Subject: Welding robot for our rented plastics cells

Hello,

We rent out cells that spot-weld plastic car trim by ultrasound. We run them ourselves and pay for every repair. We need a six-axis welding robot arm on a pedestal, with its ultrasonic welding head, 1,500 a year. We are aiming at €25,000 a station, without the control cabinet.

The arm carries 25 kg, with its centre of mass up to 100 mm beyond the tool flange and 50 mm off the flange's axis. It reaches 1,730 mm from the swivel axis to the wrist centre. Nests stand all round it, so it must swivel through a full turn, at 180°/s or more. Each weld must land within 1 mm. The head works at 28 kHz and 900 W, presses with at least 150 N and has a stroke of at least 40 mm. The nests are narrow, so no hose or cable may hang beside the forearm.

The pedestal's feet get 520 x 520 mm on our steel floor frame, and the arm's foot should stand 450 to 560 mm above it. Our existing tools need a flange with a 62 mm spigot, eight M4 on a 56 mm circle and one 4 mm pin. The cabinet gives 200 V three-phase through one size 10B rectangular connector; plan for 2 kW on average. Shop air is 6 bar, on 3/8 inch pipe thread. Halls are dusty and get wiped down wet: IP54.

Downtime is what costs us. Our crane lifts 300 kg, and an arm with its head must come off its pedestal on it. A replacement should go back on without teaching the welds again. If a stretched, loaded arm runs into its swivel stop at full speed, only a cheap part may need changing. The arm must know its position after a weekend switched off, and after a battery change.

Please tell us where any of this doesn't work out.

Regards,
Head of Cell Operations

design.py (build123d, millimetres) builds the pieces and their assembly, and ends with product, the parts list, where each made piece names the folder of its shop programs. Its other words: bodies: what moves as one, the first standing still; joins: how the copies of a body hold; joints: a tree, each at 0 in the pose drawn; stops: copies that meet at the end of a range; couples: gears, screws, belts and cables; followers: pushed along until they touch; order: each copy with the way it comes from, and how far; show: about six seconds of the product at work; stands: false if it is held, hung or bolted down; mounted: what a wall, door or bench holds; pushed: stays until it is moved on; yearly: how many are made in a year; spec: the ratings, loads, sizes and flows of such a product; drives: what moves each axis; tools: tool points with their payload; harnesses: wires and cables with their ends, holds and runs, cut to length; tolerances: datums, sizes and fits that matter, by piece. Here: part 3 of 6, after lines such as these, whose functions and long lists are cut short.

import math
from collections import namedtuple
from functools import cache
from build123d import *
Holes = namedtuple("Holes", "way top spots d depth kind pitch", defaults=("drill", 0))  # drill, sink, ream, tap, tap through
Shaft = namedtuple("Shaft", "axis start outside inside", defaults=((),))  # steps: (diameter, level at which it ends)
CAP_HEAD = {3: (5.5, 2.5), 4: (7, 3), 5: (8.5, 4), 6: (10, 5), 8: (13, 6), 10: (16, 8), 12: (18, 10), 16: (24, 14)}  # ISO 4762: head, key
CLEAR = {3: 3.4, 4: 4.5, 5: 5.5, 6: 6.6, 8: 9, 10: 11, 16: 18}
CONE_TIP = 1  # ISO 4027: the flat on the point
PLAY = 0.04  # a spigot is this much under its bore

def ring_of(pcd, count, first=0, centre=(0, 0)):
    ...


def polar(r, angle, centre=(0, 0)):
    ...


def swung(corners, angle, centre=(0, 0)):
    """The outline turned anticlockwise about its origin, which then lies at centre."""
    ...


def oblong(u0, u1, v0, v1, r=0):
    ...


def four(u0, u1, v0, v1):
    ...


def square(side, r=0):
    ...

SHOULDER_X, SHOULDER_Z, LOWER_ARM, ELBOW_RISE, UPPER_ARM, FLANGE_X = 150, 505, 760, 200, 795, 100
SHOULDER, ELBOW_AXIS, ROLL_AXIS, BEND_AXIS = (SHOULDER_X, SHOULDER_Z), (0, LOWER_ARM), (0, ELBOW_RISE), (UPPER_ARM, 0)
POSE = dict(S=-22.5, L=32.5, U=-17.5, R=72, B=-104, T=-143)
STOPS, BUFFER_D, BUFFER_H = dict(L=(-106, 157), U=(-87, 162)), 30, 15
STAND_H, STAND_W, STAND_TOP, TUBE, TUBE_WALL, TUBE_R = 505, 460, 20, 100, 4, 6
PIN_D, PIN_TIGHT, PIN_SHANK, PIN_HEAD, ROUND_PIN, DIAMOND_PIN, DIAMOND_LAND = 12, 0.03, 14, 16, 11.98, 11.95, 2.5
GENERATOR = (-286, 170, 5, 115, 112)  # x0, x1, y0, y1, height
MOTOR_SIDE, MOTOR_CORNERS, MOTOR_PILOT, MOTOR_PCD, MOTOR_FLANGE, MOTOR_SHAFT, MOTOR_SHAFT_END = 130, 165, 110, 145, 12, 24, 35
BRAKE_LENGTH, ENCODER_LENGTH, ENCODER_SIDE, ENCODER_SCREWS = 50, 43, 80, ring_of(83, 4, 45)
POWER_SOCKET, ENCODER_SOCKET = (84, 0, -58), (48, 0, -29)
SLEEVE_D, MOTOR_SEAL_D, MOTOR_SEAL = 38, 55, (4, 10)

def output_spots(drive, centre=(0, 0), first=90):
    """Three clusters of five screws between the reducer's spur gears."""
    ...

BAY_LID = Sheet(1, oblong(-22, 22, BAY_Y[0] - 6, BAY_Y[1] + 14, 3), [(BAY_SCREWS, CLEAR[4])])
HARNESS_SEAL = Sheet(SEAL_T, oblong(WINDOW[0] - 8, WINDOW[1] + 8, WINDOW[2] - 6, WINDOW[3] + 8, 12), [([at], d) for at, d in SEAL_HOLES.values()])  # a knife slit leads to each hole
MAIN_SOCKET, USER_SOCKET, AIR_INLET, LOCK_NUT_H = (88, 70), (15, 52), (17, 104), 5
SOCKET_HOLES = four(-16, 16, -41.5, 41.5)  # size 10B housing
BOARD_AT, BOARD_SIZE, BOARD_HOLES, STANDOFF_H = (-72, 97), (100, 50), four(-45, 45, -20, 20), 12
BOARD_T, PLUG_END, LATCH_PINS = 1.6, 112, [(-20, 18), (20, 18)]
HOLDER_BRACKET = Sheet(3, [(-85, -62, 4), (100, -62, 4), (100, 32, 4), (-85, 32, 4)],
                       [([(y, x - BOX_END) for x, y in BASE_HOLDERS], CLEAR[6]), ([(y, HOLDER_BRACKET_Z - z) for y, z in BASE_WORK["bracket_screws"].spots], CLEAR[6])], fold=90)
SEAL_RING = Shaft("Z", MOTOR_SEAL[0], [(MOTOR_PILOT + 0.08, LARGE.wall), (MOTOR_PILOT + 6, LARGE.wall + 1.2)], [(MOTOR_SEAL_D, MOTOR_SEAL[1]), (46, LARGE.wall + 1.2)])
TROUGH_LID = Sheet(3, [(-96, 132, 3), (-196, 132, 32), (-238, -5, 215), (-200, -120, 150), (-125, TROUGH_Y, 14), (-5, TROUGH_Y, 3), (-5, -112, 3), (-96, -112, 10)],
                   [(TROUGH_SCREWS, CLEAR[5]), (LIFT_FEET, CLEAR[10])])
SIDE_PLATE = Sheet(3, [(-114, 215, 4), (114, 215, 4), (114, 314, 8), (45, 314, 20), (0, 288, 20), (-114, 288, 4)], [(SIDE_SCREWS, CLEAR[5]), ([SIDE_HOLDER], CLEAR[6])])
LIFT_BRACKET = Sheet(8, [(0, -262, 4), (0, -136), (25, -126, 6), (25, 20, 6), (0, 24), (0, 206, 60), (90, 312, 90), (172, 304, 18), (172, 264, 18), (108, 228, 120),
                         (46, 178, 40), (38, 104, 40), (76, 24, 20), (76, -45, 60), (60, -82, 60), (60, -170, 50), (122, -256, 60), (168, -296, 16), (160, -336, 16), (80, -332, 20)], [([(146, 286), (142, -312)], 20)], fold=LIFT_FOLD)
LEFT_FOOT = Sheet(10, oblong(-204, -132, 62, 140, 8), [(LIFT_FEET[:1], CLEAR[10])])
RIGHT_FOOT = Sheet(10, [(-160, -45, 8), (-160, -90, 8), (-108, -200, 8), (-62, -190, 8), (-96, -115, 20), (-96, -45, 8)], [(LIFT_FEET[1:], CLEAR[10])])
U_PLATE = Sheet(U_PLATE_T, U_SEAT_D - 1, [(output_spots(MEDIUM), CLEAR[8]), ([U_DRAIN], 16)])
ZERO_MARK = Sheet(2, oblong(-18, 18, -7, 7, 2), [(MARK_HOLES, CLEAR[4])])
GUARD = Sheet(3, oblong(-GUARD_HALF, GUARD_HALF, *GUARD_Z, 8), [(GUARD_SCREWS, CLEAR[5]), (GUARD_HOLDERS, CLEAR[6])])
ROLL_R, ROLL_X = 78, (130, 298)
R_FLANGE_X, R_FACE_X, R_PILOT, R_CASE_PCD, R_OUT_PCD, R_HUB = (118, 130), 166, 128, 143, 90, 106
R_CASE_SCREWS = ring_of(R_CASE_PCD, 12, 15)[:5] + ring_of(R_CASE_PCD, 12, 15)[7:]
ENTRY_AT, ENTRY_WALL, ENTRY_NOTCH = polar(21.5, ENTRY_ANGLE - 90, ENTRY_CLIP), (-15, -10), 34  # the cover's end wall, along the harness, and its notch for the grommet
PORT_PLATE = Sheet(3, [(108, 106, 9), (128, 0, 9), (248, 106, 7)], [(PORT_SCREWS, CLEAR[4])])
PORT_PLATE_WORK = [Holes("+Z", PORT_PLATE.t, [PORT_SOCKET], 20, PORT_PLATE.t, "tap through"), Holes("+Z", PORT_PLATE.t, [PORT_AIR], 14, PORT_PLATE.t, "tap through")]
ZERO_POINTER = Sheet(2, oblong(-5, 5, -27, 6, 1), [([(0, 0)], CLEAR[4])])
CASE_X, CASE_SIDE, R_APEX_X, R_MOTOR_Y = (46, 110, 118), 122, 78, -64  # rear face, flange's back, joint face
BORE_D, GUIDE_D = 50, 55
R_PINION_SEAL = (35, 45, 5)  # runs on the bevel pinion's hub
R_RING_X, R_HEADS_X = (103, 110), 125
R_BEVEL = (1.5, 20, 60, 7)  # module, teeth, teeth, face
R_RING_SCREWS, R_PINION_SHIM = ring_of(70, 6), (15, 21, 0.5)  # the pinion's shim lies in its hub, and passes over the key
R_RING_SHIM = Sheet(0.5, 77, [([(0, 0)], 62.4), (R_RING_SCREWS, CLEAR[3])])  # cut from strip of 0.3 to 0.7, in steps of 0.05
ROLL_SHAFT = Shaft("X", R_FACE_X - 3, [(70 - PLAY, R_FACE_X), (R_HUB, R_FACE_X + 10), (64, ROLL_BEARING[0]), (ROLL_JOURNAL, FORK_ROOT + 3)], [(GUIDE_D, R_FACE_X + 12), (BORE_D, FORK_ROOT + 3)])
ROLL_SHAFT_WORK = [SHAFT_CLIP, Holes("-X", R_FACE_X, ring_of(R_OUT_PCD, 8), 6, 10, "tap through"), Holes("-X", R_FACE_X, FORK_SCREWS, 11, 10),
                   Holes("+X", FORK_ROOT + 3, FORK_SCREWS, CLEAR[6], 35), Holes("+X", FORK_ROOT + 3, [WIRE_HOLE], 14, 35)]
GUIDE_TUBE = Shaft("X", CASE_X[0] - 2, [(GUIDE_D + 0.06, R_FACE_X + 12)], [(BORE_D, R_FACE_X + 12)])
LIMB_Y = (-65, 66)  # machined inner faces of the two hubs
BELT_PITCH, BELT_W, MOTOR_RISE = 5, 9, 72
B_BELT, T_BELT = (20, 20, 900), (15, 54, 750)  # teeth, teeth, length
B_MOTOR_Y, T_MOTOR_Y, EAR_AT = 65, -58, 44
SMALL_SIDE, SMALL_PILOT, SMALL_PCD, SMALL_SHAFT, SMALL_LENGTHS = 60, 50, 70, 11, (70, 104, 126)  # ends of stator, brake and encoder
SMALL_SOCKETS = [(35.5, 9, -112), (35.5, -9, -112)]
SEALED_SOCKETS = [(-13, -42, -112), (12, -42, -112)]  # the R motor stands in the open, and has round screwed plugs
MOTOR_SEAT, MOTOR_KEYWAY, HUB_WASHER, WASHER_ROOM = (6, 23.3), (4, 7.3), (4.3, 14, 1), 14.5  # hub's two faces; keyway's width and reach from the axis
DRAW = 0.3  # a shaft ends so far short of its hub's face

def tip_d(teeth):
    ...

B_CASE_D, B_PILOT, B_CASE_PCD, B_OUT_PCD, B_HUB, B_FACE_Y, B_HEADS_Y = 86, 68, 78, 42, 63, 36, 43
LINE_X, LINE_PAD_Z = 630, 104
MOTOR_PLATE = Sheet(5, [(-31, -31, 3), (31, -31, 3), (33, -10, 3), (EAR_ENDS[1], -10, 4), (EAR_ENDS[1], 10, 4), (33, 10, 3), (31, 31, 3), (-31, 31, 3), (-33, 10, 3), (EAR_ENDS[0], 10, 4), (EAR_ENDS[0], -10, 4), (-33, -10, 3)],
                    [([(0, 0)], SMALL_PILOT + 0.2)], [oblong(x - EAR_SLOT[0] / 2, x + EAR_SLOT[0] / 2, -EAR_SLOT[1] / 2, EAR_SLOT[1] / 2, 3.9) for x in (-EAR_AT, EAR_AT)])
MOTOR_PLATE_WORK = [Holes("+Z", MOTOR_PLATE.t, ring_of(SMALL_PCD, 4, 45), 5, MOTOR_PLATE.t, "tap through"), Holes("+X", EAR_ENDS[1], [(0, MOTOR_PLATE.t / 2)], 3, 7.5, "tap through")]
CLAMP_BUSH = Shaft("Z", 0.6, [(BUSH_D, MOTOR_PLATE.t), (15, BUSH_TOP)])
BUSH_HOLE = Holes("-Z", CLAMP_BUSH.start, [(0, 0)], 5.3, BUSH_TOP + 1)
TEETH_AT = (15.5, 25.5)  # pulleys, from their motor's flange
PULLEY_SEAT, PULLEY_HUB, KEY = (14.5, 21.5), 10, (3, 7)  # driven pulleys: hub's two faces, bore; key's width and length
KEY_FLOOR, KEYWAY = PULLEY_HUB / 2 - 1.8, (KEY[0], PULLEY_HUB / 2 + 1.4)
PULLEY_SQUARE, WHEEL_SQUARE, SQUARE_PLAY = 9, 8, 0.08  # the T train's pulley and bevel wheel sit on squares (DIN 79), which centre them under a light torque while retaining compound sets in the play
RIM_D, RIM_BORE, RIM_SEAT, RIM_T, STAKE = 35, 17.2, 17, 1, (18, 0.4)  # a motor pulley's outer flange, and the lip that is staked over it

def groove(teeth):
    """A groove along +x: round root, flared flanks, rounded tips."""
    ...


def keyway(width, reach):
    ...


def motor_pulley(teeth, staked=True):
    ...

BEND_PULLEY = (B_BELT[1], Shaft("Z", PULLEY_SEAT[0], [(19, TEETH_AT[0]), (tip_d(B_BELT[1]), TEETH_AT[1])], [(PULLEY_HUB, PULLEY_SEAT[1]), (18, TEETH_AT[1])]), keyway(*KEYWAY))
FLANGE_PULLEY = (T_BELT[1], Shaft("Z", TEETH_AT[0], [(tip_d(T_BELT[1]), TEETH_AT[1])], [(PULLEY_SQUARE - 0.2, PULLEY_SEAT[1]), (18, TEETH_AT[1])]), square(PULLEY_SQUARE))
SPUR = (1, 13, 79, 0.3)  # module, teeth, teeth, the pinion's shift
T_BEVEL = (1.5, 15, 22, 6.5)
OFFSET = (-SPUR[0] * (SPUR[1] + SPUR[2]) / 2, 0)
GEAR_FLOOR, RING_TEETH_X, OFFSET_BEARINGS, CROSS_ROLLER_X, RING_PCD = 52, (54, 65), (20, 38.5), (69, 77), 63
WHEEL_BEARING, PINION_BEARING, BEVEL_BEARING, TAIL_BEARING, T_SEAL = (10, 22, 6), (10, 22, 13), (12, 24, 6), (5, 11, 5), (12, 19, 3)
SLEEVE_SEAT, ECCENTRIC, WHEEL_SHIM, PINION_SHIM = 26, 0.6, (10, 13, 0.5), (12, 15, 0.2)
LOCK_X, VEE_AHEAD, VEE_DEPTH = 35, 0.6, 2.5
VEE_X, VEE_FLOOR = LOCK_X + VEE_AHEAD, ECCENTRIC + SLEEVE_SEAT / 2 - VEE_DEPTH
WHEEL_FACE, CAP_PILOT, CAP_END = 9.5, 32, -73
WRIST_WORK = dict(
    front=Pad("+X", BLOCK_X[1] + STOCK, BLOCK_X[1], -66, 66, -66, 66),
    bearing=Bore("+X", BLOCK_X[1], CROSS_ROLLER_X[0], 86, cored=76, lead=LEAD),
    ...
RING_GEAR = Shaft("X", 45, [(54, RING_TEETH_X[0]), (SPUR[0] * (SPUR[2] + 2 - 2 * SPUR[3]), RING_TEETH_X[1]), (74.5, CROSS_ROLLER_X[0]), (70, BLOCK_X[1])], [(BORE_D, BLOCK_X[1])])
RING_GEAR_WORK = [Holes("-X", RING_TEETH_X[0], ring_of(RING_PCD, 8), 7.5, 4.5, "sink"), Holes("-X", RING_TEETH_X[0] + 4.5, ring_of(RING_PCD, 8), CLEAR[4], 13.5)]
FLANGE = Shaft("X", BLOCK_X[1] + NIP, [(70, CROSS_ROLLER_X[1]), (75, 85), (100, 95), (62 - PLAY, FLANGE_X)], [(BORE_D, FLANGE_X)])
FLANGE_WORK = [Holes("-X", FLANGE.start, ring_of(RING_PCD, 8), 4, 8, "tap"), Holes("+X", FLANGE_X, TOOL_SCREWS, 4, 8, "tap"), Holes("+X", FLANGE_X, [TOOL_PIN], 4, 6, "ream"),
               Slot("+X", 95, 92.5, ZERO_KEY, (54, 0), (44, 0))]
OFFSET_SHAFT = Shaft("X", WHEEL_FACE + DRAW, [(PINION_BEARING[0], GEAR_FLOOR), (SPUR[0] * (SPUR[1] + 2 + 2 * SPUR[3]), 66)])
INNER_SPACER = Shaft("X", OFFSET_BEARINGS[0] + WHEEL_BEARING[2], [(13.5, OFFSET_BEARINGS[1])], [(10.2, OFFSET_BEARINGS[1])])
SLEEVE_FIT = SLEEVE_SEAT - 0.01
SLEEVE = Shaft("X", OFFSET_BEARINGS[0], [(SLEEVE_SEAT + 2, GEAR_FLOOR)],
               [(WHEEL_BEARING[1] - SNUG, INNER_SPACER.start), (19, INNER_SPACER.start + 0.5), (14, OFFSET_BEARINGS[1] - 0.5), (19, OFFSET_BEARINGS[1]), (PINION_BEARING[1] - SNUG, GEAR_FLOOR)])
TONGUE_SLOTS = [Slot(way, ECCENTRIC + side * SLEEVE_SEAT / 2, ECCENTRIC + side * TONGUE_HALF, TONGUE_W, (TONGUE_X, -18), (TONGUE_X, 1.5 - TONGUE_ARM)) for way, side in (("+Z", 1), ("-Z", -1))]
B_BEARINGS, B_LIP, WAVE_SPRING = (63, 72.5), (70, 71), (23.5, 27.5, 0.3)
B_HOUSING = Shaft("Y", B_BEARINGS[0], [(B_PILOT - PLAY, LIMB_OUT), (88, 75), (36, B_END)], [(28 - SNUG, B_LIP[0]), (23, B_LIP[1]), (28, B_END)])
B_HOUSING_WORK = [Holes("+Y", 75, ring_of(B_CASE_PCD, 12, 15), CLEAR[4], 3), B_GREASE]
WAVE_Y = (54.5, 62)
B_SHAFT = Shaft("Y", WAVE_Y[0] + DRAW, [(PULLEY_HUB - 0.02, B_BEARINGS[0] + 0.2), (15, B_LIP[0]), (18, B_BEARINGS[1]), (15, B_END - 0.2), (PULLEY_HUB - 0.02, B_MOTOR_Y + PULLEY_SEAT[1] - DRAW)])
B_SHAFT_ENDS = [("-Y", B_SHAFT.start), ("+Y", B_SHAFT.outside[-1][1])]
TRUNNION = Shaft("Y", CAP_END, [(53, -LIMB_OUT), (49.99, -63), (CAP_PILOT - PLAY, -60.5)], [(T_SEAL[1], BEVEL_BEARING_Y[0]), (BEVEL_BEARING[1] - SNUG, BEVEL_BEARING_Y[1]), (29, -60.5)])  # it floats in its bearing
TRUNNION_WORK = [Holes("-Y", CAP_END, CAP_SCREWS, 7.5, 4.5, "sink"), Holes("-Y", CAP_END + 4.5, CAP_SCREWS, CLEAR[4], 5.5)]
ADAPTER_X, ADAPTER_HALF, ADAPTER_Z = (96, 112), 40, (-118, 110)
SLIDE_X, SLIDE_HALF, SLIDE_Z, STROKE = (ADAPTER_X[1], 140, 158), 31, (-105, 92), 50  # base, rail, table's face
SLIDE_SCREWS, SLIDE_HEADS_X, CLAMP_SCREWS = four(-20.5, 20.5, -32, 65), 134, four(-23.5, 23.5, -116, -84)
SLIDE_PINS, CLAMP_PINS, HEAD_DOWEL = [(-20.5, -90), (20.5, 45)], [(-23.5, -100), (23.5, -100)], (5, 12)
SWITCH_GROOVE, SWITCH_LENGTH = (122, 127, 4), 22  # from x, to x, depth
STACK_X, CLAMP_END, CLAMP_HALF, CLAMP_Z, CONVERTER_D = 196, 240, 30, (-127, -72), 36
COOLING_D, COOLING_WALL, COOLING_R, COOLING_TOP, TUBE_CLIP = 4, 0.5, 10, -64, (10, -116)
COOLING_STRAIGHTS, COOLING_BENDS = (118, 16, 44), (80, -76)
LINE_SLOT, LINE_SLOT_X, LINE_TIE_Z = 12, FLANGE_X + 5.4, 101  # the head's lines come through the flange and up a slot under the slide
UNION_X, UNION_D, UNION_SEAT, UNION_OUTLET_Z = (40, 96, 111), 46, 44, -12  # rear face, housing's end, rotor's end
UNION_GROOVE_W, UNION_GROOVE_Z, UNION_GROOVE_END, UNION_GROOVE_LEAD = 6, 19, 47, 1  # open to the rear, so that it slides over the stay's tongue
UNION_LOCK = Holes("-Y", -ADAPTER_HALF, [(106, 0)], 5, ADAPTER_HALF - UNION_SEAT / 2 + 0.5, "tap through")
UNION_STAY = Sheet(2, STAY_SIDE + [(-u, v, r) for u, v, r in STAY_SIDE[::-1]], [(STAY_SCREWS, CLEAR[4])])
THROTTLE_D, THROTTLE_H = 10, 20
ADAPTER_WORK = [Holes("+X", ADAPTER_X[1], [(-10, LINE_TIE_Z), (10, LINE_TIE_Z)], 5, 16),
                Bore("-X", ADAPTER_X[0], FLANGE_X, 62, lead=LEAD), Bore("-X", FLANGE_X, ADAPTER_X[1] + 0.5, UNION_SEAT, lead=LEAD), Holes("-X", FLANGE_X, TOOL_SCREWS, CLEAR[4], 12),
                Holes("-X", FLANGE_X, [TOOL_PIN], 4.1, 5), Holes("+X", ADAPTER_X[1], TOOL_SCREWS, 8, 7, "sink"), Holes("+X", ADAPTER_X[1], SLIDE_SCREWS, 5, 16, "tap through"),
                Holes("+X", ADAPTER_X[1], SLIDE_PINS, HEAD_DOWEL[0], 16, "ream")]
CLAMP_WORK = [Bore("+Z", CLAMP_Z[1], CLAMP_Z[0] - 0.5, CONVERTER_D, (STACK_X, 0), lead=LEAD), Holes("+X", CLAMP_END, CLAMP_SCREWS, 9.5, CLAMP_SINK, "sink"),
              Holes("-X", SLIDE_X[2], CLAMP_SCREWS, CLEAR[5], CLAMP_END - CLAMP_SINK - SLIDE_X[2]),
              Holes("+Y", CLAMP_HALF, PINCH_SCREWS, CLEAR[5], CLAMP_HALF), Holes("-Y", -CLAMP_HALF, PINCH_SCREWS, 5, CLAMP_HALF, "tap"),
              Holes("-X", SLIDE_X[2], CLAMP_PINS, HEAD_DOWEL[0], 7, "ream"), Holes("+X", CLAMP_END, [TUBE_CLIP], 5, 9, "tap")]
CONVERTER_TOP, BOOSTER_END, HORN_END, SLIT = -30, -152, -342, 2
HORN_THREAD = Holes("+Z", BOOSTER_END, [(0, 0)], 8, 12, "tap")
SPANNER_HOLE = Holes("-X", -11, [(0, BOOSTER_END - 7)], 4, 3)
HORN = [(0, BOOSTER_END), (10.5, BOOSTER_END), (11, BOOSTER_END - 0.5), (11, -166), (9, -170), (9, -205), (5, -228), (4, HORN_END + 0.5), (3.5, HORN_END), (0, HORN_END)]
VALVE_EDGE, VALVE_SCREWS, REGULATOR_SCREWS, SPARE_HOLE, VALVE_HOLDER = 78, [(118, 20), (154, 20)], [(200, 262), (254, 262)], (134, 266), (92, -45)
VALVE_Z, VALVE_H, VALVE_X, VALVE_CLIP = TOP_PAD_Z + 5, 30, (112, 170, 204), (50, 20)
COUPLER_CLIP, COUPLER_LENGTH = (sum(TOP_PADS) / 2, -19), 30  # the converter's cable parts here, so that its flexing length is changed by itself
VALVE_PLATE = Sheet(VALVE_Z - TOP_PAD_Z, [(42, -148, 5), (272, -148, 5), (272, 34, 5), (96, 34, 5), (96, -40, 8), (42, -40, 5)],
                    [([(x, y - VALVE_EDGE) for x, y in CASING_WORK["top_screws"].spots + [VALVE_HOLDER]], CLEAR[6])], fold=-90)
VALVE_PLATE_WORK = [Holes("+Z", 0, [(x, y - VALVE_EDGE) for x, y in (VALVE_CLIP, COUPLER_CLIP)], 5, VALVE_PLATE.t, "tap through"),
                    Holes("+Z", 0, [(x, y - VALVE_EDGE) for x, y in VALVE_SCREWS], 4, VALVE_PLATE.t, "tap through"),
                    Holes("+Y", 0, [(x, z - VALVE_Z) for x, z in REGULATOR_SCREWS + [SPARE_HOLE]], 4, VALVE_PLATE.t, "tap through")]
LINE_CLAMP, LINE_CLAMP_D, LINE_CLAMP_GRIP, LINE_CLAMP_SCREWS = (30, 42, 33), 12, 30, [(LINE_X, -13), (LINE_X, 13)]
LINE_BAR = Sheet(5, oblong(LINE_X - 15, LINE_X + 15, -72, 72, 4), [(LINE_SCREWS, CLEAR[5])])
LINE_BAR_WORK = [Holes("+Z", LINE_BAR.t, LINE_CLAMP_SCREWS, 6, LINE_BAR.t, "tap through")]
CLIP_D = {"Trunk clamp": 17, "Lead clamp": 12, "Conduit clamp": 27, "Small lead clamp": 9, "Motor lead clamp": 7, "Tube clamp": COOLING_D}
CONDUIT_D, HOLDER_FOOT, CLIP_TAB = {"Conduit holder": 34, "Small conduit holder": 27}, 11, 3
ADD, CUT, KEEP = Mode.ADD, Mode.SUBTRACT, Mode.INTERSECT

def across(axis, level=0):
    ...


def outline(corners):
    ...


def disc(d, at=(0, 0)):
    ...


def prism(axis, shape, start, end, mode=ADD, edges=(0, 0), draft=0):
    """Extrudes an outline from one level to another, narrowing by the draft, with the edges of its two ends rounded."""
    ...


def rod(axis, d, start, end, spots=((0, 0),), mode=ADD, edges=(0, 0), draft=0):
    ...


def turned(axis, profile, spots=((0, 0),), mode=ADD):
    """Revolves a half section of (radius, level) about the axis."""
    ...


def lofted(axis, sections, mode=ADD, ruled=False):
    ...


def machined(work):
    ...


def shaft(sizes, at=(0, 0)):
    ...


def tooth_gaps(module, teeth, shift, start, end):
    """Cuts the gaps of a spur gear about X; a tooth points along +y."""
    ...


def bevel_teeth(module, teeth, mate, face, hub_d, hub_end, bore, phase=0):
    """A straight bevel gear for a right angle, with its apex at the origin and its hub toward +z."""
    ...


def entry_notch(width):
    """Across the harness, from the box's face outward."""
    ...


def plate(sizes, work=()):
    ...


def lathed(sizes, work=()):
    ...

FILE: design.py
def make_crush_tube_lid():
    return plate(BAY_LID)


def make_pressure_plate():
    return plate(U_PLATE)


def make_bevel_ring_shim():
    return plate(R_RING_SHIM)


def make_union_stay():
    return plate(UNION_STAY)


def make_clamp_bush():
    return lathed(CLAMP_BUSH, [BUSH_HOLE])


def make_harness_seal():
    return plate(HARNESS_SEAL)


def make_conduit_bracket():
    return plate(HOLDER_BRACKET)


def make_trough_lid():
    return plate(TROUGH_LID)


def make_trough_side_plate():
    return plate(SIDE_PLATE)


def make_lifting_bracket():
    return plate(LIFT_BRACKET)


def make_left_bracket_foot():
    return plate(LEFT_FOOT)


def make_right_bracket_foot():
    return plate(RIGHT_FOOT)


def make_harness_guard():
    return plate(GUARD)


def make_port_plate():
    return plate(PORT_PLATE, PORT_PLATE_WORK)


def make_zero_mark():
    return plate(ZERO_MARK)


def make_zero_pointer():
    return plate(ZERO_POINTER)

def make_motor_plate():
    return plate(MOTOR_PLATE, MOTOR_PLATE_WORK)


def make_valve_plate():
    return plate(VALVE_PLATE, VALVE_PLATE_WORK)


def make_line_bar():
    return plate(LINE_BAR, LINE_BAR_WORK)


def make_roll_shaft():
    return lathed(ROLL_SHAFT, ROLL_SHAFT_WORK)


def make_seal_ring():
    return lathed(SEAL_RING)


def make_guide_tube():
    return lathed(GUIDE_TUBE)


def make_tool_flange():
    return lathed(FLANGE, FLANGE_WORK)


def make_inner_spacer():
    return lathed(INNER_SPACER)


def make_eccentric_sleeve():
    with BuildPart() as part:
        shaft(SLEEVE)
        rod("X", SLEEVE_FIT, SLEEVE.start, GEAR_FLOOR, [(0, ECCENTRIC)], KEEP)
        machined(TONGUE_SLOTS)
        prism("Y", swung(oblong(0, 2 * VEE_DEPTH, 0, 2 * VEE_DEPTH), 45, (VEE_X, VEE_FLOOR)), -SLEEVE_SEAT, SLEEVE_SEAT, CUT)
    return part.part


def make_bend_housing():
    return lathed(B_HOUSING, B_HOUSING_WORK)


def make_trunnion():
    return lathed(TRUNNION, TRUNNION_WORK)


def end_taps(ends):
    return [Holes(way, level, [(0, 0)], 4, 9, "tap") for way, level in ends]


def make_bend_input_shaft():
    """Each end has an open key seat (DIN 6885, 3 x 3) on top, and a tapped centre."""
    with BuildPart() as part:
        shaft(B_SHAFT)
        machined(end_taps(B_SHAFT_ENDS))
        with BuildSketch(Plane.XY.offset(KEY_FLOOR)):
            with Locations(*((0, level) for _, level in B_SHAFT_ENDS)):
                SlotCenterToCenter(2 * KEY[1] - KEY[0], KEY[0], rotation=90)
        extrude(amount=KEY[0], mode=CUT)
    return part.part


def pulley(teeth, blank, broached):
    with BuildPart() as part:
        shaft(blank)
        with BuildSketch(Plane.XY.offset(TEETH_AT[0])):
            with PolarLocations(0, teeth):
                add(outline(groove(teeth)))
        extrude(amount=TEETH_AT[1] - TEETH_AT[0], mode=CUT)
        prism("Z", broached, blank.start, blank.outside[-1][1], CUT)
    return part.part


def make_bend_motor_pulley():
    return pulley(*motor_pulley(B_BELT[0]))


def make_flange_motor_pulley():
    return pulley(*motor_pulley(T_BELT[0]))


def make_pulley_flange():
    with BuildPart() as part:
        with BuildSketch():
            Circle(RIM_D / 2)
            Circle(RIM_BORE / 2, mode=CUT)
        extrude(amount=RIM_T)
    return part.part


def make_bend_pulley():
    return pulley(*BEND_PULLEY)


def make_flange_pulley():
    return pulley(*FLANGE_PULLEY)


def make_ring_gear():
    with BuildPart() as part:
        shaft(RING_GEAR)
        tooth_gaps(SPUR[0], SPUR[2], -SPUR[3], *RING_TEETH_X)
        machined(RING_GEAR_WORK)
    return part.part


def make_pinion_shaft():
    with BuildPart() as part:
        shaft(OFFSET_SHAFT)
        tooth_gaps(SPUR[0], SPUR[1], SPUR[3], GEAR_FLOOR, OFFSET_SHAFT.outside[-1][1])
        prism("X", disc(2 * WHEEL_SQUARE) - outline(square(WHEEL_SQUARE - SQUARE_PLAY)), OFFSET_SHAFT.start, OFFSET_BEARINGS[0] - DRAW, CUT)
        machined(end_taps([("-X", OFFSET_SHAFT.start)]))
    return part.part


def make_head_adapter():
    with BuildPart() as part:
        prism("X", oblong(-ADAPTER_HALF, ADAPTER_HALF, *ADAPTER_Z), *ADAPTER_X)
        machined([*ADAPTER_WORK, UNION_LOCK])
        prism("X", oblong(-LINE_SLOT / 2, LINE_SLOT / 2, 0, ADAPTER_Z[1]), FLANGE_X, ADAPTER_X[1], CUT)
    return part.part


def make_stack_clamp():
    with BuildPart() as part:
        prism("Z", oblong(SLIDE_X[2], CLAMP_END, -CLAMP_HALF, CLAMP_HALF), *CLAMP_Z)
        machined(CLAMP_WORK)
        prism("Z", oblong(STACK_X, CLAMP_END, -SLIT / 2, SLIT / 2), *CLAMP_Z, CUT)
    return part.part


def make_horn():
    with BuildPart() as part:
        turned("Z", HORN)
        machined([HORN_THREAD, SPANNER_HOLE])
    return part.part


def make_cooling_tube():
    corners, way, bends = [(0, 0)], -90, (0, *COOLING_BENDS, 0)
    for length, before, after in zip(COOLING_STRAIGHTS, bends, bends[1:]):
        way -= before
        corners.append(polar(length + sum(COOLING_R * math.tan(math.radians(abs(angle) / 2)) for angle in (before, after)), way, corners[-1]))
    with BuildPart() as part:
        with BuildLine(Plane.XZ):
            FilletPolyline(*corners, radius=COOLING_R)
        with BuildSketch():
            Circle(COOLING_D / 2)
            Circle(COOLING_D / 2 - COOLING_WALL, mode=CUT)
        sweep()
    return part.part


def make_battery_board():
    with BuildPart() as part:
        with BuildSketch():
            Rectangle(*BOARD_SIZE)
            with Locations(*BOARD_HOLES):
                Circle(1.6, mode=CUT)
        extrude(amount=BOARD_T)
    return part.part


# ================================================================ bought parts
def octagon(side, cut, r=0):
    h = side / 2
    return [(u, v, r) for u, v in ((h, h - cut), (h - cut, h), (cut - h, h), (-h, h - cut), (-h, cut - h), (cut - h, -h), (h - cut, -h), (h, cut - h))]


def hexagon(across_flats):
    return ring_of(across_flats / math.cos(math.pi / 6), 6)


@cache
def make_screw(name):
    standard, size = name.split()
    m, length = map(int, size[1:].split("x"))
    head, key = CAP_HEAD[m]
    with BuildPart() as part:
        tip = CONE_TIP / 2 if standard == "ISO4027" else 0.42 * m
        shank = [(0, -length), (tip, -length), (m / 2, m / 2 - tip - length), (m / 2, 0)]
        if standard == "ISO4762":
            top, line = m, [(head / 2, 0), (head / 2, 0.9 * m), (head / 2 - 0.1 * m, m)]
        elif standard == "ISO7380":
            top, key, line = 0.55 * m, 0.5 * m + 0.5, [(0.95 * m, 0), (0.95 * m, 0.1 * m), (0.72 * m, 0.4 * m), (0.4 * m, 0.55 * m)]
        else:
            top, key, line = 0, m / 2, []
        turned("Z", shank + line + [(0, top)])
        prism("Z", hexagon(key), top, top - (0.35 if standard == "ISO7380" else 0.52) * m, CUT)
    return part.part


@cache
def make_ring(bore, outside, width):
    with BuildPart() as part:
        with BuildSketch():
            Circle(outside / 2)
            Circle(bore / 2, mode=CUT)
        extrude(amount=width)
    return part.part


def race(bore, outside, width, gap=0):
    r = round(bore + 0.32 * (outside - bore), 1) / 2 + gap
    rib, low, high = r + (outside - bore) / 25, width / 3 - gap, 2 * width / 3 + gap
    return [(r, 0), (r, low), (rib, low), (rib, high), (r, high), (r, width)]


@cache
def make_inner_ring(bore, outside, width):
    with BuildPart() as part:
        turned("Z", [(bore / 2, 0), *race(bore, outside, width), (bore / 2, width)])
    return part.part


@cache
def make_outer_ring(bore, outside, width):
    with BuildPart() as part:
        turned("Z", [(outside / 2, 0), *race(bore, outside, width, 0.05), (outside / 2, width)])
    return part.part


@cache
def make_lip_seal(bore, outside, width):
    r, big = bore / 2, outside / 2
    with BuildPart() as part:
        turned("Z", [(r + 0.6, 0), (big, 0), (big, width), (big - 1.2, width), (big - 1.2, 1.5), (r + 1.6, 1.5), (r + 1.2, width - 0.5), (r + 0.4, width - 0.5), (r - 0.15, width - 1.5)])
    return part.part


def o_ring_bore(drive):
    return drive.pilot + 2


def make_o_ring(drive):
    with BuildPart() as part:
        Torus(o_ring_bore(drive) / 2 + 1, 1)
    return part.part


@cache
def make_reducer_case(drive):
    r, bore, groove = drive.pilot / 2 - PLAY / 2, drive.hub / 2 + 0.03, o_ring_bore(drive) / 2 + 1
    with BuildPart() as part:
        turned("Z", [(bore, drive.inlet), (r - 1, drive.inlet), (r, drive.inlet + 1), (r, drive.seat), (groove - 1.4, drive.seat), (groove - 1.4, drive.seat + 1.55), (groove + 1.4, drive.seat + 1.55),
                     (groove + 1.4, drive.seat), (drive.flange / 2, drive.seat, 1), (drive.flange / 2, drive.back, 1), (r - 1, drive.back), (r - 1, drive.back + 10, 1), (bore, drive.back + 10),
                     (bore, drive.back + 0.03), (bore + 4, drive.back + 0.03), (bore + 4, drive.inlet + 7.97), (bore, drive.inlet + 7.97)])
        rod("Z", CLEAR[drive.case_m], drive.seat, drive.back, ring_of(drive.case_pcd, 16, 11.25), CUT)
    return part.part


def carrier_taps(drive):
    return Holes("+Z", drive.face, output_spots(drive, first=0), drive.out_m, 18, "tap")


@cache
def make_reducer_carrier(drive):
    """The output carrier, with the three spur gears of its crank shafts."""
    r, gears = drive.hub / 2 - PLAY / 2, ring_of(drive.pinion + drive.spur + 1, 3, 60)
    with BuildPart() as part:
        turned("Z", [(21, drive.inlet), (r, drive.inlet), (r, drive.inlet + 8), (r + 4, drive.inlet + 8), (r + 4, drive.back), (r, drive.back), (r, drive.face - 0.5), (r - 0.5, drive.face),
                     (drive.pinion / 2 + 2, drive.face), (drive.pinion / 2 + 2, 44), (21, 44)])
        rod("Z", drive.spur + 2, drive.face - 19, drive.face, gears, CUT)
        turned("Z", [(0, drive.face - 19), (7, drive.face - 19), (7, drive.face - 17), (drive.spur / 2, drive.face - 17), (drive.spur / 2, drive.face - 9), (6, drive.face - 9), (6, drive.face - 6), (0, drive.face - 6)], gears)
        machined([carrier_taps(drive)])
    return part.part


@cache
def make_input_pinion(drive):
    with BuildPart() as part:
        shaft(Shaft("Z", 3.5, [(SLEEVE_D, 42), (drive.pinion, drive.face - 8)], [(MOTOR_SHAFT, MOTOR_SHAFT_END), (CLEAR[6], drive.face - 8)]))
        prism("Z", oblong(0, 15.3, -4, 4), 3, MOTOR_SHAFT_END, CUT)
    return part.part


@cache
def make_motor_stator(drive):
    with BuildPart() as part:
        prism("Z", square(MOTOR_SIDE), -drive.stator, 0)
        rod("Z", MOTOR_CORNERS, -drive.stator, 0, mode=KEEP)
        for u, v in ring_of(MOTOR_PCD + 20, 4, 45):
            prism("Z", oblong(u - 17, u + 17, v - 17, v + 17, 9), -drive.stator, -MOTOR_FLANGE, CUT)
        for u in (-26, 26):
            for side in (-1, 1):
                prism("Z", oblong(u - 5, u + 5, side * 62, side * 70, 2), -drive.stator, -MOTOR_FLANGE - 8, CUT)
        rod("Z", MOTOR_PILOT - PLAY, 0, 3)
        rod("Z", CLEAR[8], -MOTOR_FLANGE, 0, ring_of(MOTOR_PCD, 4, 45), CUT)
        prism("X", oblong(-20, 20, -50, -14, 4), 64, 101, edges=(0, 3))
        rod("Z", 26, POWER_SOCKET[2], -50, [POWER_SOCKET])
        turned("Z", [(0, 3), (15.03, 3), (15.03, -14), (37, -14), (37, 8 - drive.stator), (10.03, 8 - drive.stator), (10.03, -drive.stator), (0, -drive.stator)], mode=CUT)
    return part.part


ROTOR_TAP = Holes("+Z", MOTOR_SHAFT_END, [(0, 0)], 6, 17, "tap")


@cache
def make_motor_rotor(drive):
    with BuildPart() as part:
        shaft(Shaft("Z", -drive.stator - BRAKE_LENGTH - 15, [(9, -drive.stator - BRAKE_LENGTH + 2), (20, 8.1 - drive.stator), (72.6, -14.1), (30, 3), (MOTOR_SHAFT, MOTOR_SHAFT_END)]))
        prism("Z", oblong(0, 15, -4, 4), 8, MOTOR_SHAFT_END - 2)
        machined([ROTOR_TAP])
    return part.part


@cache
def make_motor_brake():
    with BuildPart() as part:
        rod("Z", 112, 0, -BRAKE_LENGTH, edges=(0, 8))
        prism("Z", octagon(126, 33, 6), 0, -10)
        with BuildSketch(Plane.XY.offset(-10)):
            with PolarLocations(57, 28):
                Rectangle(10, 4)
        extrude(amount=-28)
        turned("Z", [(0, 0), (10.5, 0), (10.5, -BRAKE_LENGTH), (0, -BRAKE_LENGTH)], mode=CUT)
    return part.part


@cache
def make_motor_encoder():
    with BuildPart() as part:
        prism("Z", octagon(ENCODER_SIDE + 12, 24, 6), 0, -16, edges=(0, 3))
        prism("Z", octagon(ENCODER_SIDE, 18, 6), -16, -ENCODER_LENGTH, edges=(0, 4))
        rod("X", 14, 38, ENCODER_SOCKET[0], [ENCODER_SOCKET[1:]])
        rod("Z", 8, -16, -ENCODER_LENGTH, ENCODER_SCREWS, CUT)
        rod("Z", 5.5, -16, -18.5, ENCODER_SCREWS, edges=(0, 0.6))  # screw heads
        prism("Z", oblong(-10, 10, -18, 18, 1.5), -ENCODER_LENGTH, -ENCODER_LENGTH - 0.6)  # rating plate
        rod("Z", 10, 0, -17, mode=CUT)
    return part.part


def small_frame(start, end, edges=(0, 0)):
    prism("Z", octagon(SMALL_SIDE, 4), start, end, edges=edges)
    for u, v in ring_of(SMALL_PCD + 8, 4, 45):
        prism("Z", oblong(u - 8, u + 8, v - 8, v + 8, 5), min(start, -6), end, CUT)


@cache
def make_small_stator():
    back = -SMALL_LENGTHS[0]
    with BuildPart() as part:
        small_frame(0, back)
        rod("Z", SMALL_PILOT - PLAY, 0, 3)
        rod("Z", CLEAR[5], -6, 0, ring_of(SMALL_PCD, 4, 45), CUT)
        turned("Z", [(0, 3), (8.53, 3), (8.53, -10), (16, -10), (16, back + 6), (5.03, back + 6), (5.03, back), (0, back)], mode=CUT)
    return part.part


SMALL_ROTOR_TAP = Holes("+Z", MOTOR_SEAT[1] - DRAW, [(0, 0)], 4, 10, "tap")


@cache
def make_small_rotor():
    with BuildPart() as part:
        shaft(Shaft("Z", -SMALL_LENGTHS[1] - 8, [(10, 6.1 - SMALL_LENGTHS[0]), (31, -10.1), (17, MOTOR_SEAT[0]), (SMALL_SHAFT, SMALL_ROTOR_TAP.top)]))
        prism("Z", keyway(MOTOR_KEYWAY[0], MOTOR_KEYWAY[1] - 0.3), MOTOR_SEAT[0] + 1, MOTOR_SEAT[0] + 15)
        machined([SMALL_ROTOR_TAP])
    return part.part


@cache
def make_small_brake():
    with BuildPart() as part:
        small_frame(-SMALL_LENGTHS[0], -SMALL_LENGTHS[1])
        rod("Z", 11, -SMALL_LENGTHS[0], -SMALL_LENGTHS[1], mode=CUT)
    return part.part


def encoder_cap():
    small_frame(-SMALL_LENGTHS[1], -SMALL_LENGTHS[2], (0, 1.5))
    rod("Z", 11, -SMALL_LENGTHS[1], -SMALL_LENGTHS[1] - 10, mode=CUT)


@cache
def make_small_encoder():
    with BuildPart() as part:
        encoder_cap()
        prism("Z", oblong(28, 40, -17, 17, 2), SMALL_SOCKETS[0][2], -SMALL_LENGTHS[2] + 3)
    return part.part


def make_sealed_encoder():
    mouth = SEALED_SOCKETS[0][2]
    with BuildPart() as part:
        encoder_cap()
        prism("Z", [(-19, -28), (19, -28), (21, -52, 6), (-26, -52, 6)], mouth - 3, -SMALL_LENGTHS[2] + 2)
        for d, at in zip((17, 12), SEALED_SOCKETS):
            rod("Z", d, mouth - 3, mouth, [at])
    return part.part


def make_roll_case():
    bore = R_HUB / 2 + 0.03
    with BuildPart() as part:
        turned("X", [(bore, 114), (56 - PLAY / 2, 114), (56 - PLAY / 2, R_FLANGE_X[0]), (ROLL_R, R_FLANGE_X[0], 1), (ROLL_R, R_FLANGE_X[1], 1), (R_PILOT / 2 - PLAY / 2, R_FLANGE_X[1]),
                     (R_PILOT / 2 - PLAY / 2, 162, 1), (bore, 162), (bore, 156.03), (bore + 4, 156.03), (bore + 4, 123.97), (bore, 123.97)])
        rod("X", CLEAR[5], *R_FLANGE_X, R_CASE_SCREWS, CUT)
    return part.part


def make_roll_output():
    r = R_HUB / 2
    with BuildPart() as part:
        turned("X", [(32.53, 117), (r, 117), (r, 124), (r + 4, 124), (r + 4, 156), (r, 156), (r, R_FACE_X), (35, R_FACE_X), (35, R_FACE_X - 4), (32.53, R_FACE_X - 4),
                     (32.53, 150.03), (36.03, 150.03), (36.03, 129.97), (32.53, 129.97)])
        rod("X", CLEAR[6], 117, R_FACE_X, ring_of(R_OUT_PCD, 8), CUT)
        rod("X", 11, 117, R_HEADS_X, ring_of(R_OUT_PCD, 8), CUT)
    return part.part


ROLL_INPUT_TAPS = Holes("-X", R_RING_X[1], R_RING_SCREWS, 3, 6, "tap through")


def make_roll_input():
    """The hollow eccentric shaft, with a flange for the bevel ring."""
    with BuildPart() as part:
        shaft(Shaft("X", R_RING_X[0], [(62, R_RING_X[1]), (77, R_RING_X[1] + 6), (65, 130), (72, 150), (65, 161)], [(GUIDE_D + 2, 161)]))
        rod("X", 3, R_RING_X[1], R_RING_X[1] + 6, ROLL_INPUT_TAPS.spots, CUT)
    return part.part


def make_roll_bevel_ring():
    module, pinion, ring, face = R_BEVEL
    with BuildPart() as part:
        bevel_teeth(module, ring, pinion, face, 84, R_RING_X[1] - R_RING_SHIM.t - R_APEX_X, 62, 0.5)
        rod("Z", CLEAR[3], 10, R_RING_X[1] - R_APEX_X, ROLL_INPUT_TAPS.spots, CUT)
        rod("Z", 6, 8, R_RING_X[0] - R_APEX_X, ROLL_INPUT_TAPS.spots, CUT)
    return part.part


def make_roll_bevel_pinion():
    back, front = (-R_MOTOR_Y - face for face in MOTOR_SEAT)
    with BuildPart() as part:
        bevel_teeth(*R_BEVEL, 24, back, SMALL_SHAFT)
        shaft(Shaft("Z", back - 9, [(R_PINION_SEAL[0], back + 1)], [(R_PINION_SHIM[1] + 0.2, back + 1)]))
        rod("Z", R_PINION_SHIM[1] + 0.2, back - R_PINION_SHIM[2], back + 1, mode=CUT)
        rod("Z", WASHER_ROOM, 0, front, mode=CUT)
        prism("Z", keyway(*MOTOR_KEYWAY), 0, back, CUT)
    return part.part


def make_wrist_bevel_wheel():
    module, pinion, wheel, face = T_BEVEL
    with BuildPart() as part:
        bevel_teeth(module, wheel, pinion, face, 16, OFFSET_BEARINGS[0] - WHEEL_SHIM[2], 0, 0.5)
        prism("Z", square(WHEEL_SQUARE), 0, OFFSET_BEARINGS[0], CUT)
        rod("Z", WASHER_ROOM, 0, WHEEL_FACE, mode=CUT)
    return part.part


PINION_TAP = Holes("+Z", OFFSET[0] - T_MOTOR_Y + PULLEY_SEAT[1] - DRAW, [(0, 0)], 4, 9, "tap")


def make_wrist_bevel_pinion():
    """Cut on its shaft: a tail for the small bearing, a ground seat for the large one and the seal, a square for the pulley."""
    floor, pulley_face = OFFSET[0] - WRIST_WORK["tail_seat"].floor, OFFSET[0] - T_MOTOR_Y + TEETH_AT[0]
    with BuildPart() as part:
        bevel_teeth(*T_BEVEL, T_SEAL[0], PINION_TAP.top, 0)
        shaft(Shaft("Z", floor + 0.2, [(TAIL_BEARING[0], floor + TAIL_BEARING[2] + 0.1), (6.5, 13)]))
        prism("Z", disc(2 * T_SEAL[0]) - outline(square(PULLEY_SQUARE - SQUARE_PLAY)), pulley_face, PINION_TAP.top, CUT)
        machined([PINION_TAP])
    return part.part


B_CASE_TAPS = Holes("+Y", LIMB_Y[1], ring_of(B_CASE_PCD, 12, 15), 4, 12, "tap")


def make_circular_spline():
    """With the outer race of the unit's cross roller bearing."""
    bore = B_HUB / 2 + 0.03
    with BuildPart() as part:
        turned("Y", [(bore, 39), (B_CASE_D / 2, 39, 0.5), (B_CASE_D / 2, LIMB_Y[1], 0.5), (B_PILOT / 2, LIMB_Y[1]), (B_PILOT / 2, 62.5), (bore, 62.5), (bore, 47.03), (bore + 3, 47.03), (bore + 3, 40.97), (bore, 40.97)])
        machined([B_CASE_TAPS])
    return part.part


def make_flexspline():
    r = B_HUB / 2 - PLAY / 2
    with BuildPart() as part:
        turned("Y", [(0, B_FACE_Y), (r, B_FACE_Y, 0.5), (r, 41), (r + 3, 41), (r + 3, 47), (r, 47), (r, WAVE_Y[1]), (r - 1, WAVE_Y[1]), (r - 1, B_HEADS_Y), (0, B_HEADS_Y)])
        rod("Y", CLEAR[6], B_FACE_Y, B_HEADS_Y, ring_of(B_OUT_PCD, 8), CUT)
    return part.part


def make_wave_generator():
    with BuildPart() as part:
        shaft(Shaft("Y", WAVE_Y[0], [(B_HUB - 2.2, WAVE_Y[1]), (18, B_BEARINGS[0])], [(PULLEY_HUB, B_BEARINGS[0])]))
        prism("Y", oblong(-KEY[0] / 2, KEY[0] / 2, 0, KEYWAY[1]), WAVE_Y[0], B_BEARINGS[0], CUT)
    return part.part


def make_belt(belt, motor):
    """The belt's back, lying on the tips of both pulleys' teeth; the driven pulley is at the origin."""
    centres = math.dist(motor, BEND_AXIS)
    with BuildPart() as part:
        for over, mode in ((1.7, ADD), (0.02, CUT)):
            small, large = (tip_d(teeth) / 2 + over for teeth in belt[:2])
            a = math.degrees(math.acos((large - small) / centres))
            with BuildSketch():
                with BuildLine():
                    round_large = ThreePointArc(polar(large, a), (-large, 0), polar(large, -a))
                    round_small = ThreePointArc(polar(small, a, (centres, 0)), (centres + small, 0), polar(small, -a, (centres, 0)))
                    Line(round_large @ 0, round_small @ 0)
                    Line(round_large @ 1, round_small @ 1)
                make_face()
            extrude(amount=BELT_W, dir=(0, 0, 1), mode=mode)
    return part.part


@cache
def make_key():
    """Its square end lies at the origin, its round end toward +y."""
    with BuildPart() as part:
        with BuildSketch():
            SlotOverall(2 * KEY[1], KEY[0], rotation=90)
            Rectangle(2 * KEY[0], 2 * KEY[1], align=(Align.CENTER, Align.MAX), mode=CUT)
        extrude(amount=KEY[0])
    return part.part


@cache
def make_dowel(d, length):
    with BuildPart() as part:
        rod("Z", d, 0, length)
        chamfer(part.edges().filter_by(GeomType.CIRCLE), d / 10)
    return part.part


@cache
def make_buffer():
    with BuildPart() as part:
        rod("Z", BUFFER_D, 0, BUFFER_H, edges=(0, 2))
        rod("Z", 8, -12, 0)
    return part.part


def foot_pin(head):
    shank = (PIN_D + PIN_TIGHT) / 2
    turned("Z", [(0, -PIN_SHANK), (shank - 0.5, -PIN_SHANK), (shank, 1.5 - PIN_SHANK), (shank, -0.5), (head / 2, -0.5), (head / 2, PIN_HEAD - 5), (head / 2 - 1.5, PIN_HEAD), (0, PIN_HEAD)])


def make_round_pin():
    with BuildPart() as part:
        foot_pin(ROUND_PIN)
    return part.part


def make_diamond_pin():
    """Its two lands look along y, square to the line of the pins."""
    half = [(DIAMOND_LAND / 2, -PIN_D), (DIAMOND_LAND / 2, 0.2 - PIN_D / 2), (0.4 * PIN_D, 0), (DIAMOND_LAND / 2, PIN_D / 2 - 0.2), (DIAMOND_LAND / 2, PIN_D), (PIN_D, PIN_D), (PIN_D, -PIN_D)]
    with BuildPart() as part:
        foot_pin(DIAMOND_PIN)
        for turn in (0, 180):
            prism("Z", swung(half, turn), -0.5, PIN_HEAD, CUT)
    return part.part


def make_wave_spring():
    """Three waves, drawn a tenth into the lip and into the bearing's outer ring."""
    bore, outside, t = WAVE_SPRING
    rise = B_BEARINGS[1] - B_LIP[1] + 0.2 - t
    strip = (Plane.XZ * outline(oblong(bore / 2, outside / 2, -0.1, t - 0.1))).outer_wire()
    with BuildPart() as part:
        with PolarLocations(0, 3):
            add(Solid.make_loft([Rot(0, 0, a) * Pos(0, 0, rise * math.sin(math.radians(1.5 * a)) ** 2) * strip for a in range(0, 121, 10)]))
    return part.part


def clip_centre(d):
    return d / 2 + 8, 0, d / 2 + 1.5


@cache
def make_cable_clamp(d):
    x, _, z = clip_centre(d)
    with BuildPart() as part:
        rod("Y", d + 2.8, -7, 7, [(x, z)])
        prism("Z", oblong(-6, x, -7, 7), 0, CLIP_TAB)
        rod("Y", d, -7, 7, [(x, z)], CUT)
        rod("Z", CLEAR[5], 0, CLIP_TAB, mode=CUT)
    return part.part


HOLDER_TAP = Holes("-Z", 0, [(0, 0)], 6, HOLDER_FOOT - 0.2, "tap through")


@cache
def make_conduit_holder(d):
    half = d / 2 + 4
    with BuildPart() as part:
        prism("Y", oblong(-half, half, 0, HOLDER_FOOT + d + 4, 4), -7, 7)
        rod("Y", d, -7, 7, [(0, HOLDER_FOOT + d / 2)], CUT)
        machined([HOLDER_TAP])
    return part.part


def make_line_clamp():
    long, wide, high = LINE_CLAMP
    with BuildPart() as part:
        for start in (0, high / 2):
            prism("Z", oblong(LINE_X - long / 2, LINE_X + long / 2, -wide / 2, wide / 2, 4), start, start + high / 2, edges=(0.6, 0.6))
        rod("X", LINE_CLAMP_D, LINE_X - long, LINE_X + long, [(0, high / 2)], CUT)
        rod("Z", CLEAR[6], 0, high, LINE_CLAMP_SCREWS, CUT)
        rod("Z", 11, LINE_CLAMP_GRIP, high, LINE_CLAMP_SCREWS, CUT)
    return part.part

def make_main_socket():
    with BuildPart() as part:
        prism("Z", oblong(-21.5, 21.5, -46.5, 46.5, 4), 0, 4)
        prism("Z", oblong(-21, 21, -36.5, 36.5, 4), 4, 28)
        prism("Z", oblong(-17, 17, -32, 32, 2), -8, 38)
        for side in (-1, 1):
            rod("X", 8, side * 20, side * 25, LATCH_PINS)
        rod("Z", CLEAR[4], 0, 4, SOCKET_HOLES, CUT)
    return part.part


def make_main_plug():
    with BuildPart() as part:
        prism("Z", oblong(-21.5, 21.5, -36.5, 36.5, 5), 28, 50)
        lofted("Z", [(50, oblong(-21.5, 21.5, -36.5, 36.5, 5)), (74, oblong(-20, 20, -24, 24, 8))], ruled=True)
        prism("Z", hexagon(36), 74, 84)
        rod("Z", 32, 84, 98)
        prism("Z", oblong(-15, 15, -23, 23, 4), 98, PLUG_END)
        prism("Z", oblong(-17, 17, -32, 32, 2), 28, 38, CUT)
        for end in (-1, 1):  # latches
            rod("X", 7, -24.5, 24.5, [(end * 43, 48)])
            for side in (-1, 1):
                prism("X", [(end * 12, 14, 4), (end * 24, 10, 4), (end * 50, 49, 3), (end * 40, 54, 3), (end * 14, 36, 4)], side * 21.4, side * 24.5)
        for y, z in LATCH_PINS:
            prism("X", oblong(y - 4.1, y + 4.1, 0, z + 4.1, 4), -25, 25, CUT)
        rod("Y", 7, -26, 26, [(u, PLUG_END - 7) for u in (-9, 9)], edges=(1, 1))
    return part.part


@cache
def make_user_socket():
    with BuildPart() as part:
        shaft(Shaft("Z", -10, [(20, 0), (29, 3), (24, 12), (28, 24)]))
    return part.part


@cache
def make_lock_nut(d, flats):
    with BuildPart() as part:
        prism("Z", hexagon(flats), 0, LOCK_NUT_H)
        rod("Z", d, 0, LOCK_NUT_H, mode=CUT)
    return part.part


@cache
def make_cable_gland():
    with BuildPart() as part:
        rod("Z", 16, -8, 12)
        prism("Z", hexagon(19), 0, 3.5)
        prism("Z", hexagon(19), 9, 18)
        rod("Z", 18.5, 18, 25, edges=(0, 4))
        rod("Z", 10, -8, 12, mode=CUT)
        rod("Z", CLIP_D["Motor lead clamp"] + 0.2, 12, 25, mode=CUT)  # its seal, drawn tight
    return part.part


def make_entry_grommet():
    """Slit, and grooved for the wall of the elbow cover."""
    outer, inner = ENTRY_WALL[0] - 1, ENTRY_WALL[1]
    with BuildPart() as part:
        prism("X", entry_notch(ENTRY_NOTCH), outer, inner)
        for face, out in ((outer, -2), (inner, 2)):
            prism("X", entry_notch(ENTRY_NOTCH + 4), face, face + out)
        split(bisect_by=Plane.XY)
        rod("X", CLIP_D["Conduit clamp"], outer - 2, inner + 2, [clip_centre(CLIP_D["Conduit clamp"])[1:]], CUT)
    return part.part


@cache
def make_grease_nipple():
    with BuildPart() as part:
        turned("Z", [(0, -6), (4, -6), (4, 4), (2.4, 7), (3.25, 9, 1), (2, 11.5), (0, 11.5)])
        prism("Z", hexagon(9), 0, 4)
    return part.part


PIPE_THREAD = {"male": False, "d": 16.662, "pitch": 1.337, "from": [0, 0, 18], "to": [0, 0, 6]}  # Rc 3/8, ISO 7-1


@cache
def make_air_port():
    with BuildPart() as part:
        rod("Z", 14, -14, 0)
        prism("Z", hexagon(22), 0, 18)
        rod("Z", PIPE_THREAD["d"], 6, 18, mode=CUT)
        rod("Z", 5, -14, 6, mode=CUT)
    return part.part


BATTERY_TAPS = Holes("-Z", 0, [(-33, 0), (33, 0)], 3, 7, "tap through")


def make_battery():
    with BuildPart() as part:
        prism("Z", oblong(-37, 37, -16, 16, 3), 0, BATTERY_TAPS.depth)
        rod("X", 15, -26, 26, [(-8, 11), (8, 11)], edges=(1, 1))
        machined([BATTERY_TAPS])
    return part.part


@cache
def make_standoff():
    with BuildPart() as part:
        prism("Z", hexagon(5.5), 0, STANDOFF_H)
        rod("Z", 3, 0, STANDOFF_H, mode=CUT)
    return part.part


def make_generator():
    x0, x1, y0, y1, high = GENERATOR
    with BuildPart() as part:
        prism("X", oblong(y0, y1, 0, high, 5), x0, x1)
        for y, out in ((y0, -1), (y1, 1)):
            for z in (12, 88, 100):
                prism("X", oblong(y - 1.5, y + 1.5, z - 1.5, z + 1.5), x0, x1, CUT)
            rod("Y", 7, y, y + 2 * out, four(x0 + 12, x1 - 12, 30, 64) + [(50, 55)], edges=(0, 1.5))
        prism("Z", oblong(x0 + 45, x0 + 80, y0 + 15, y0 + 65, 3), high, high + 12, edges=(0, 2))
    return part.part


def make_generator_panel():
    """Display with its keys, handle, service socket, lamp and four screws."""
    x0, _, y0, y1, high = GENERATOR
    face, middle = x0 - 3, (y0 + y1) / 2
    with BuildPart() as part:
        prism("X", oblong(y0 - 3, y1 + 3, -18, high, 3), face, x0)
        prism("X", oblong(middle - 35, middle + 35, 24, 86, 5), face, face - 2)
        prism("X", oblong(middle - 29, middle + 29, 46, 81, 2), face - 1, face - 2, CUT)
        rod("X", 9, face - 2, face - 3, [(middle + u, 34) for u in (-22, 0, 22)])
        prism("X", oblong(middle - 32, middle + 32, 94, 100, 2), face, face - 6)
        rod("X", 12, face, face - 5, [(middle + 24, -2)], edges=(0, 1))
        rod("X", 6, face, face - 2, [(middle + 24, 14), *four(y0 + 4, y1 - 4, -11, high - 7)], edges=(0, 1))
    return part.part


TABLE_TAPS = Holes("+X", SLIDE_X[2], CLAMP_SCREWS, 5, 10, "tap")
PISTON_RODS = [(128, -8.5), (128, 8.5)]
SLIDE_PORTS = Holes("+Z", SLIDE_Z[1], PISTON_RODS, 5, 5, "tap")


def pin_holes(pins, start, end):
    """A round hole, and a short slot that points at it."""
    (u0, v0), (u1, v1), d = *pins, HEAD_DOWEL[0] + 0.03
    rod("X", d, start, end, pins[:1], CUT)
    with BuildSketch(across("X", start)) as slot:
        with Locations(pins[1]):
            SlotOverall(d + 1, d, rotation=math.degrees(math.atan2(v1 - v0, u1 - u0)))
    extrude(slot.sketch, end - start, mode=CUT)


def make_slide_body():
    with BuildPart() as part:
        prism("Z", oblong(SLIDE_X[0], SLIDE_X[1], -SLIDE_HALF, SLIDE_HALF, 2), *SLIDE_Z)
        prism("Z", [(SLIDE_X[1], -7), (SLIDE_X[1] + 8, -11), (SLIDE_X[1] + 8, 11), (SLIDE_X[1], 7)], *SLIDE_Z)
        for side in (-1, 1):
            prism("Z", oblong(*SWITCH_GROOVE[:2], side * (SLIDE_HALF - SWITCH_GROOVE[2]), side * SLIDE_HALF), *SLIDE_Z, CUT)
        rod("Z", 10.1, SLIDE_Z[0], 20, PISTON_RODS, CUT)
        rod("X", CLEAR[5], SLIDE_X[0], SLIDE_HEADS_X, SLIDE_SCREWS, CUT)
        rod("X", 9.5, SLIDE_HEADS_X, SLIDE_X[1], SLIDE_SCREWS, CUT)
        pin_holes(SLIDE_PINS, SLIDE_X[0], SLIDE_X[0] + 7)
        machined([SLIDE_PORTS])
    return part.part


def make_slide_table():
    with BuildPart() as part:
        prism("Z", oblong(SLIDE_X[1] + 2, SLIDE_X[2], -SLIDE_HALF, SLIDE_HALF, 2), CLAMP_Z[0], 80)
        prism("Z", [(SLIDE_X[1], -7.05), (SLIDE_X[1] + 8.05, -11.08), (SLIDE_X[1] + 8.05, 11.08), (SLIDE_X[1], 7.05)], SLIDE_Z[0], 80, CUT)
        prism("Z", oblong(SLIDE_X[0] + 3, SLIDE_X[1] + 5, -SLIDE_HALF + 2, SLIDE_HALF - 2, 2), SLIDE_Z[0] - 14, SLIDE_Z[0])
        rod("Z", 10, SLIDE_Z[0], 0, PISTON_RODS)
        machined([TABLE_TAPS])
        rod("X", 9.5, *SLIDE_X[1:], SLIDE_SCREWS, CUT)
        pin_holes(CLAMP_PINS, SLIDE_X[2] - 7, SLIDE_X[2])
    return part.part


@cache
def make_cylinder_switch():
    """Its lead leaves at the origin; a set screw wedges it in the groove."""
    half, deep = (SWITCH_GROOVE[1] - SWITCH_GROOVE[0]) / 2, SWITCH_GROOVE[2] / 2
    with BuildPart() as part:
        prism("Z", oblong(-half, half, -deep, deep, 0.5), -SWITCH_LENGTH, 0)
        rod("Y", 2.5, deep - 0.6, deep, [(0, 4 - SWITCH_LENGTH)], CUT)
    return part.part


@cache
def make_flow_valve():
    """Its needle, with a lock nut and a knob, looks along +x."""
    middle = THROTTLE_H / 2
    with BuildPart() as part:
        rod("Z", 5, -4, 0)
        prism("Z", hexagon(8), 0, 4)
        rod("Z", THROTTLE_D, 4, THROTTLE_H, edges=(0.5, 0.5))
        prism("X", swung(hexagon(6), 0, (0, middle)), 0, 7)
        shaft(Shaft("X", 7, [(3, 8), (5, 11)]), (0, middle))
        rod("Z", 2, -4, THROTTLE_H, mode=CUT)
    return part.part


def union_core(gap=0):
    return [(10 + gap, UNION_X[0] + 6 - gap), (10 + gap, 70 - gap), (12 + gap, 70 - gap), (12 + gap, 80 + gap), (10 + gap, 80 + gap)]


def make_union_housing():
    rear, end, _ = UNION_X
    core, half = union_core(0.05), UNION_GROOVE_W / 2
    side = [(rear, half + UNION_GROOVE_LEAD), (rear + UNION_GROOVE_LEAD, half), (UNION_GROOVE_END, half, 1.5)]
    with BuildPart() as part:
        turned("X", [(0, rear), (0, core[0][1]), *core, (core[-1][0], end), (UNION_D / 2, end, 0.5), (UNION_D / 2, rear, 1)])
        prism("Z", side + [(x, -y, *r) for x, y, *r in side[::-1]], UNION_GROOVE_Z, UNION_D / 2 + 1, CUT)
    return part.part


def make_union_rotor():
    """Its lines leave through a trough toward the adapter's slot."""
    _, shoulder, end = UNION_X
    core, seat = union_core(), (UNION_SEAT - PLAY) / 2
    with BuildPart() as part:
        turned("X", [(0, core[0][1]), *core, (core[-1][0], shoulder + 1), (seat + 2, shoulder + 1), (seat + 2, FLANGE_X), (seat, FLANGE_X), (seat, end, 0.5), (0, end)])
        prism("X", oblong(-16, 16, UNION_OUTLET_Z, UNION_SEAT, 1), FLANGE_X, end, CUT)
    return part.part


def make_line_coupler():
    with BuildPart() as part:
        rod("Y", CLIP_D["Lead clamp"], -COUPLER_LENGTH / 2, COUPLER_LENGTH / 2, edges=(0.5, 0.5))
    return part.part


def make_converter():
    with BuildPart() as part:
        shaft(Shaft("Z", BOOSTER_END - 10, [(8, BOOSTER_END), (22, -146), (28, -135), (CONVERTER_D, CLAMP_Z[1]), (40, -41), (12, CONVERTER_TOP)]))
    return part.part


def make_valve():
    with BuildPart() as part:
        prism("Z", oblong(*VALVE_X[:2], 7, 33, 2), 0, VALVE_H)
        prism("Z", oblong(*VALVE_X[1:], 9, 31, 3), 2, VALVE_H + 6)
        rod("Z", CLEAR[4], 0, VALVE_H, VALVE_SCREWS, CUT)
    return part.part


def make_regulator():
    """About the middle of its bracket's back; the gauge looks along +y."""
    with BuildPart() as part:
        prism("Y", oblong(-33, 33, -9, 9, 3), 0, 3)
        prism("Z", oblong(-20, 20, 2, 42, 6), -22, 18)
        rod("Z", 30, 18, 56, [(0, 22)], edges=(0, 4))
        rod("Y", 14, 42, 50, [(0, -4)])
        rod("Y", 42, 50, 70, [(0, -4)], edges=(3, 2))
        rod("Y", CLEAR[4], 0, 3, [(-27, 0), (27, 0)], CUT)
    return part.part


# ================================================================ links in the welding pose
BASE = Pos(0, 0, STAND_H) * Rot(0, 0, 180)
HEAD = BASE * Rot(0, 0, POSE["S"])
ARM = HEAD * Pos(SHOULDER_X, 0, SHOULDER_Z) * Rot(0, POSE["L"], 0)
ELBOW = ARM * Pos(0, 0, LOWER_ARM) * Rot(0, -POSE["U"], 0)
ROLL = ELBOW * Pos(0, 0, ELBOW_RISE)
FORK = ROLL * Rot(POSE["R"], 0, 0)
TIP = FORK * Pos(UPPER_ARM, 0, 0)
WRIST = TIP * Rot(0, -POSE["B"], 0)
TOOL = WRIST * Rot(POSE["T"], 0, 0)
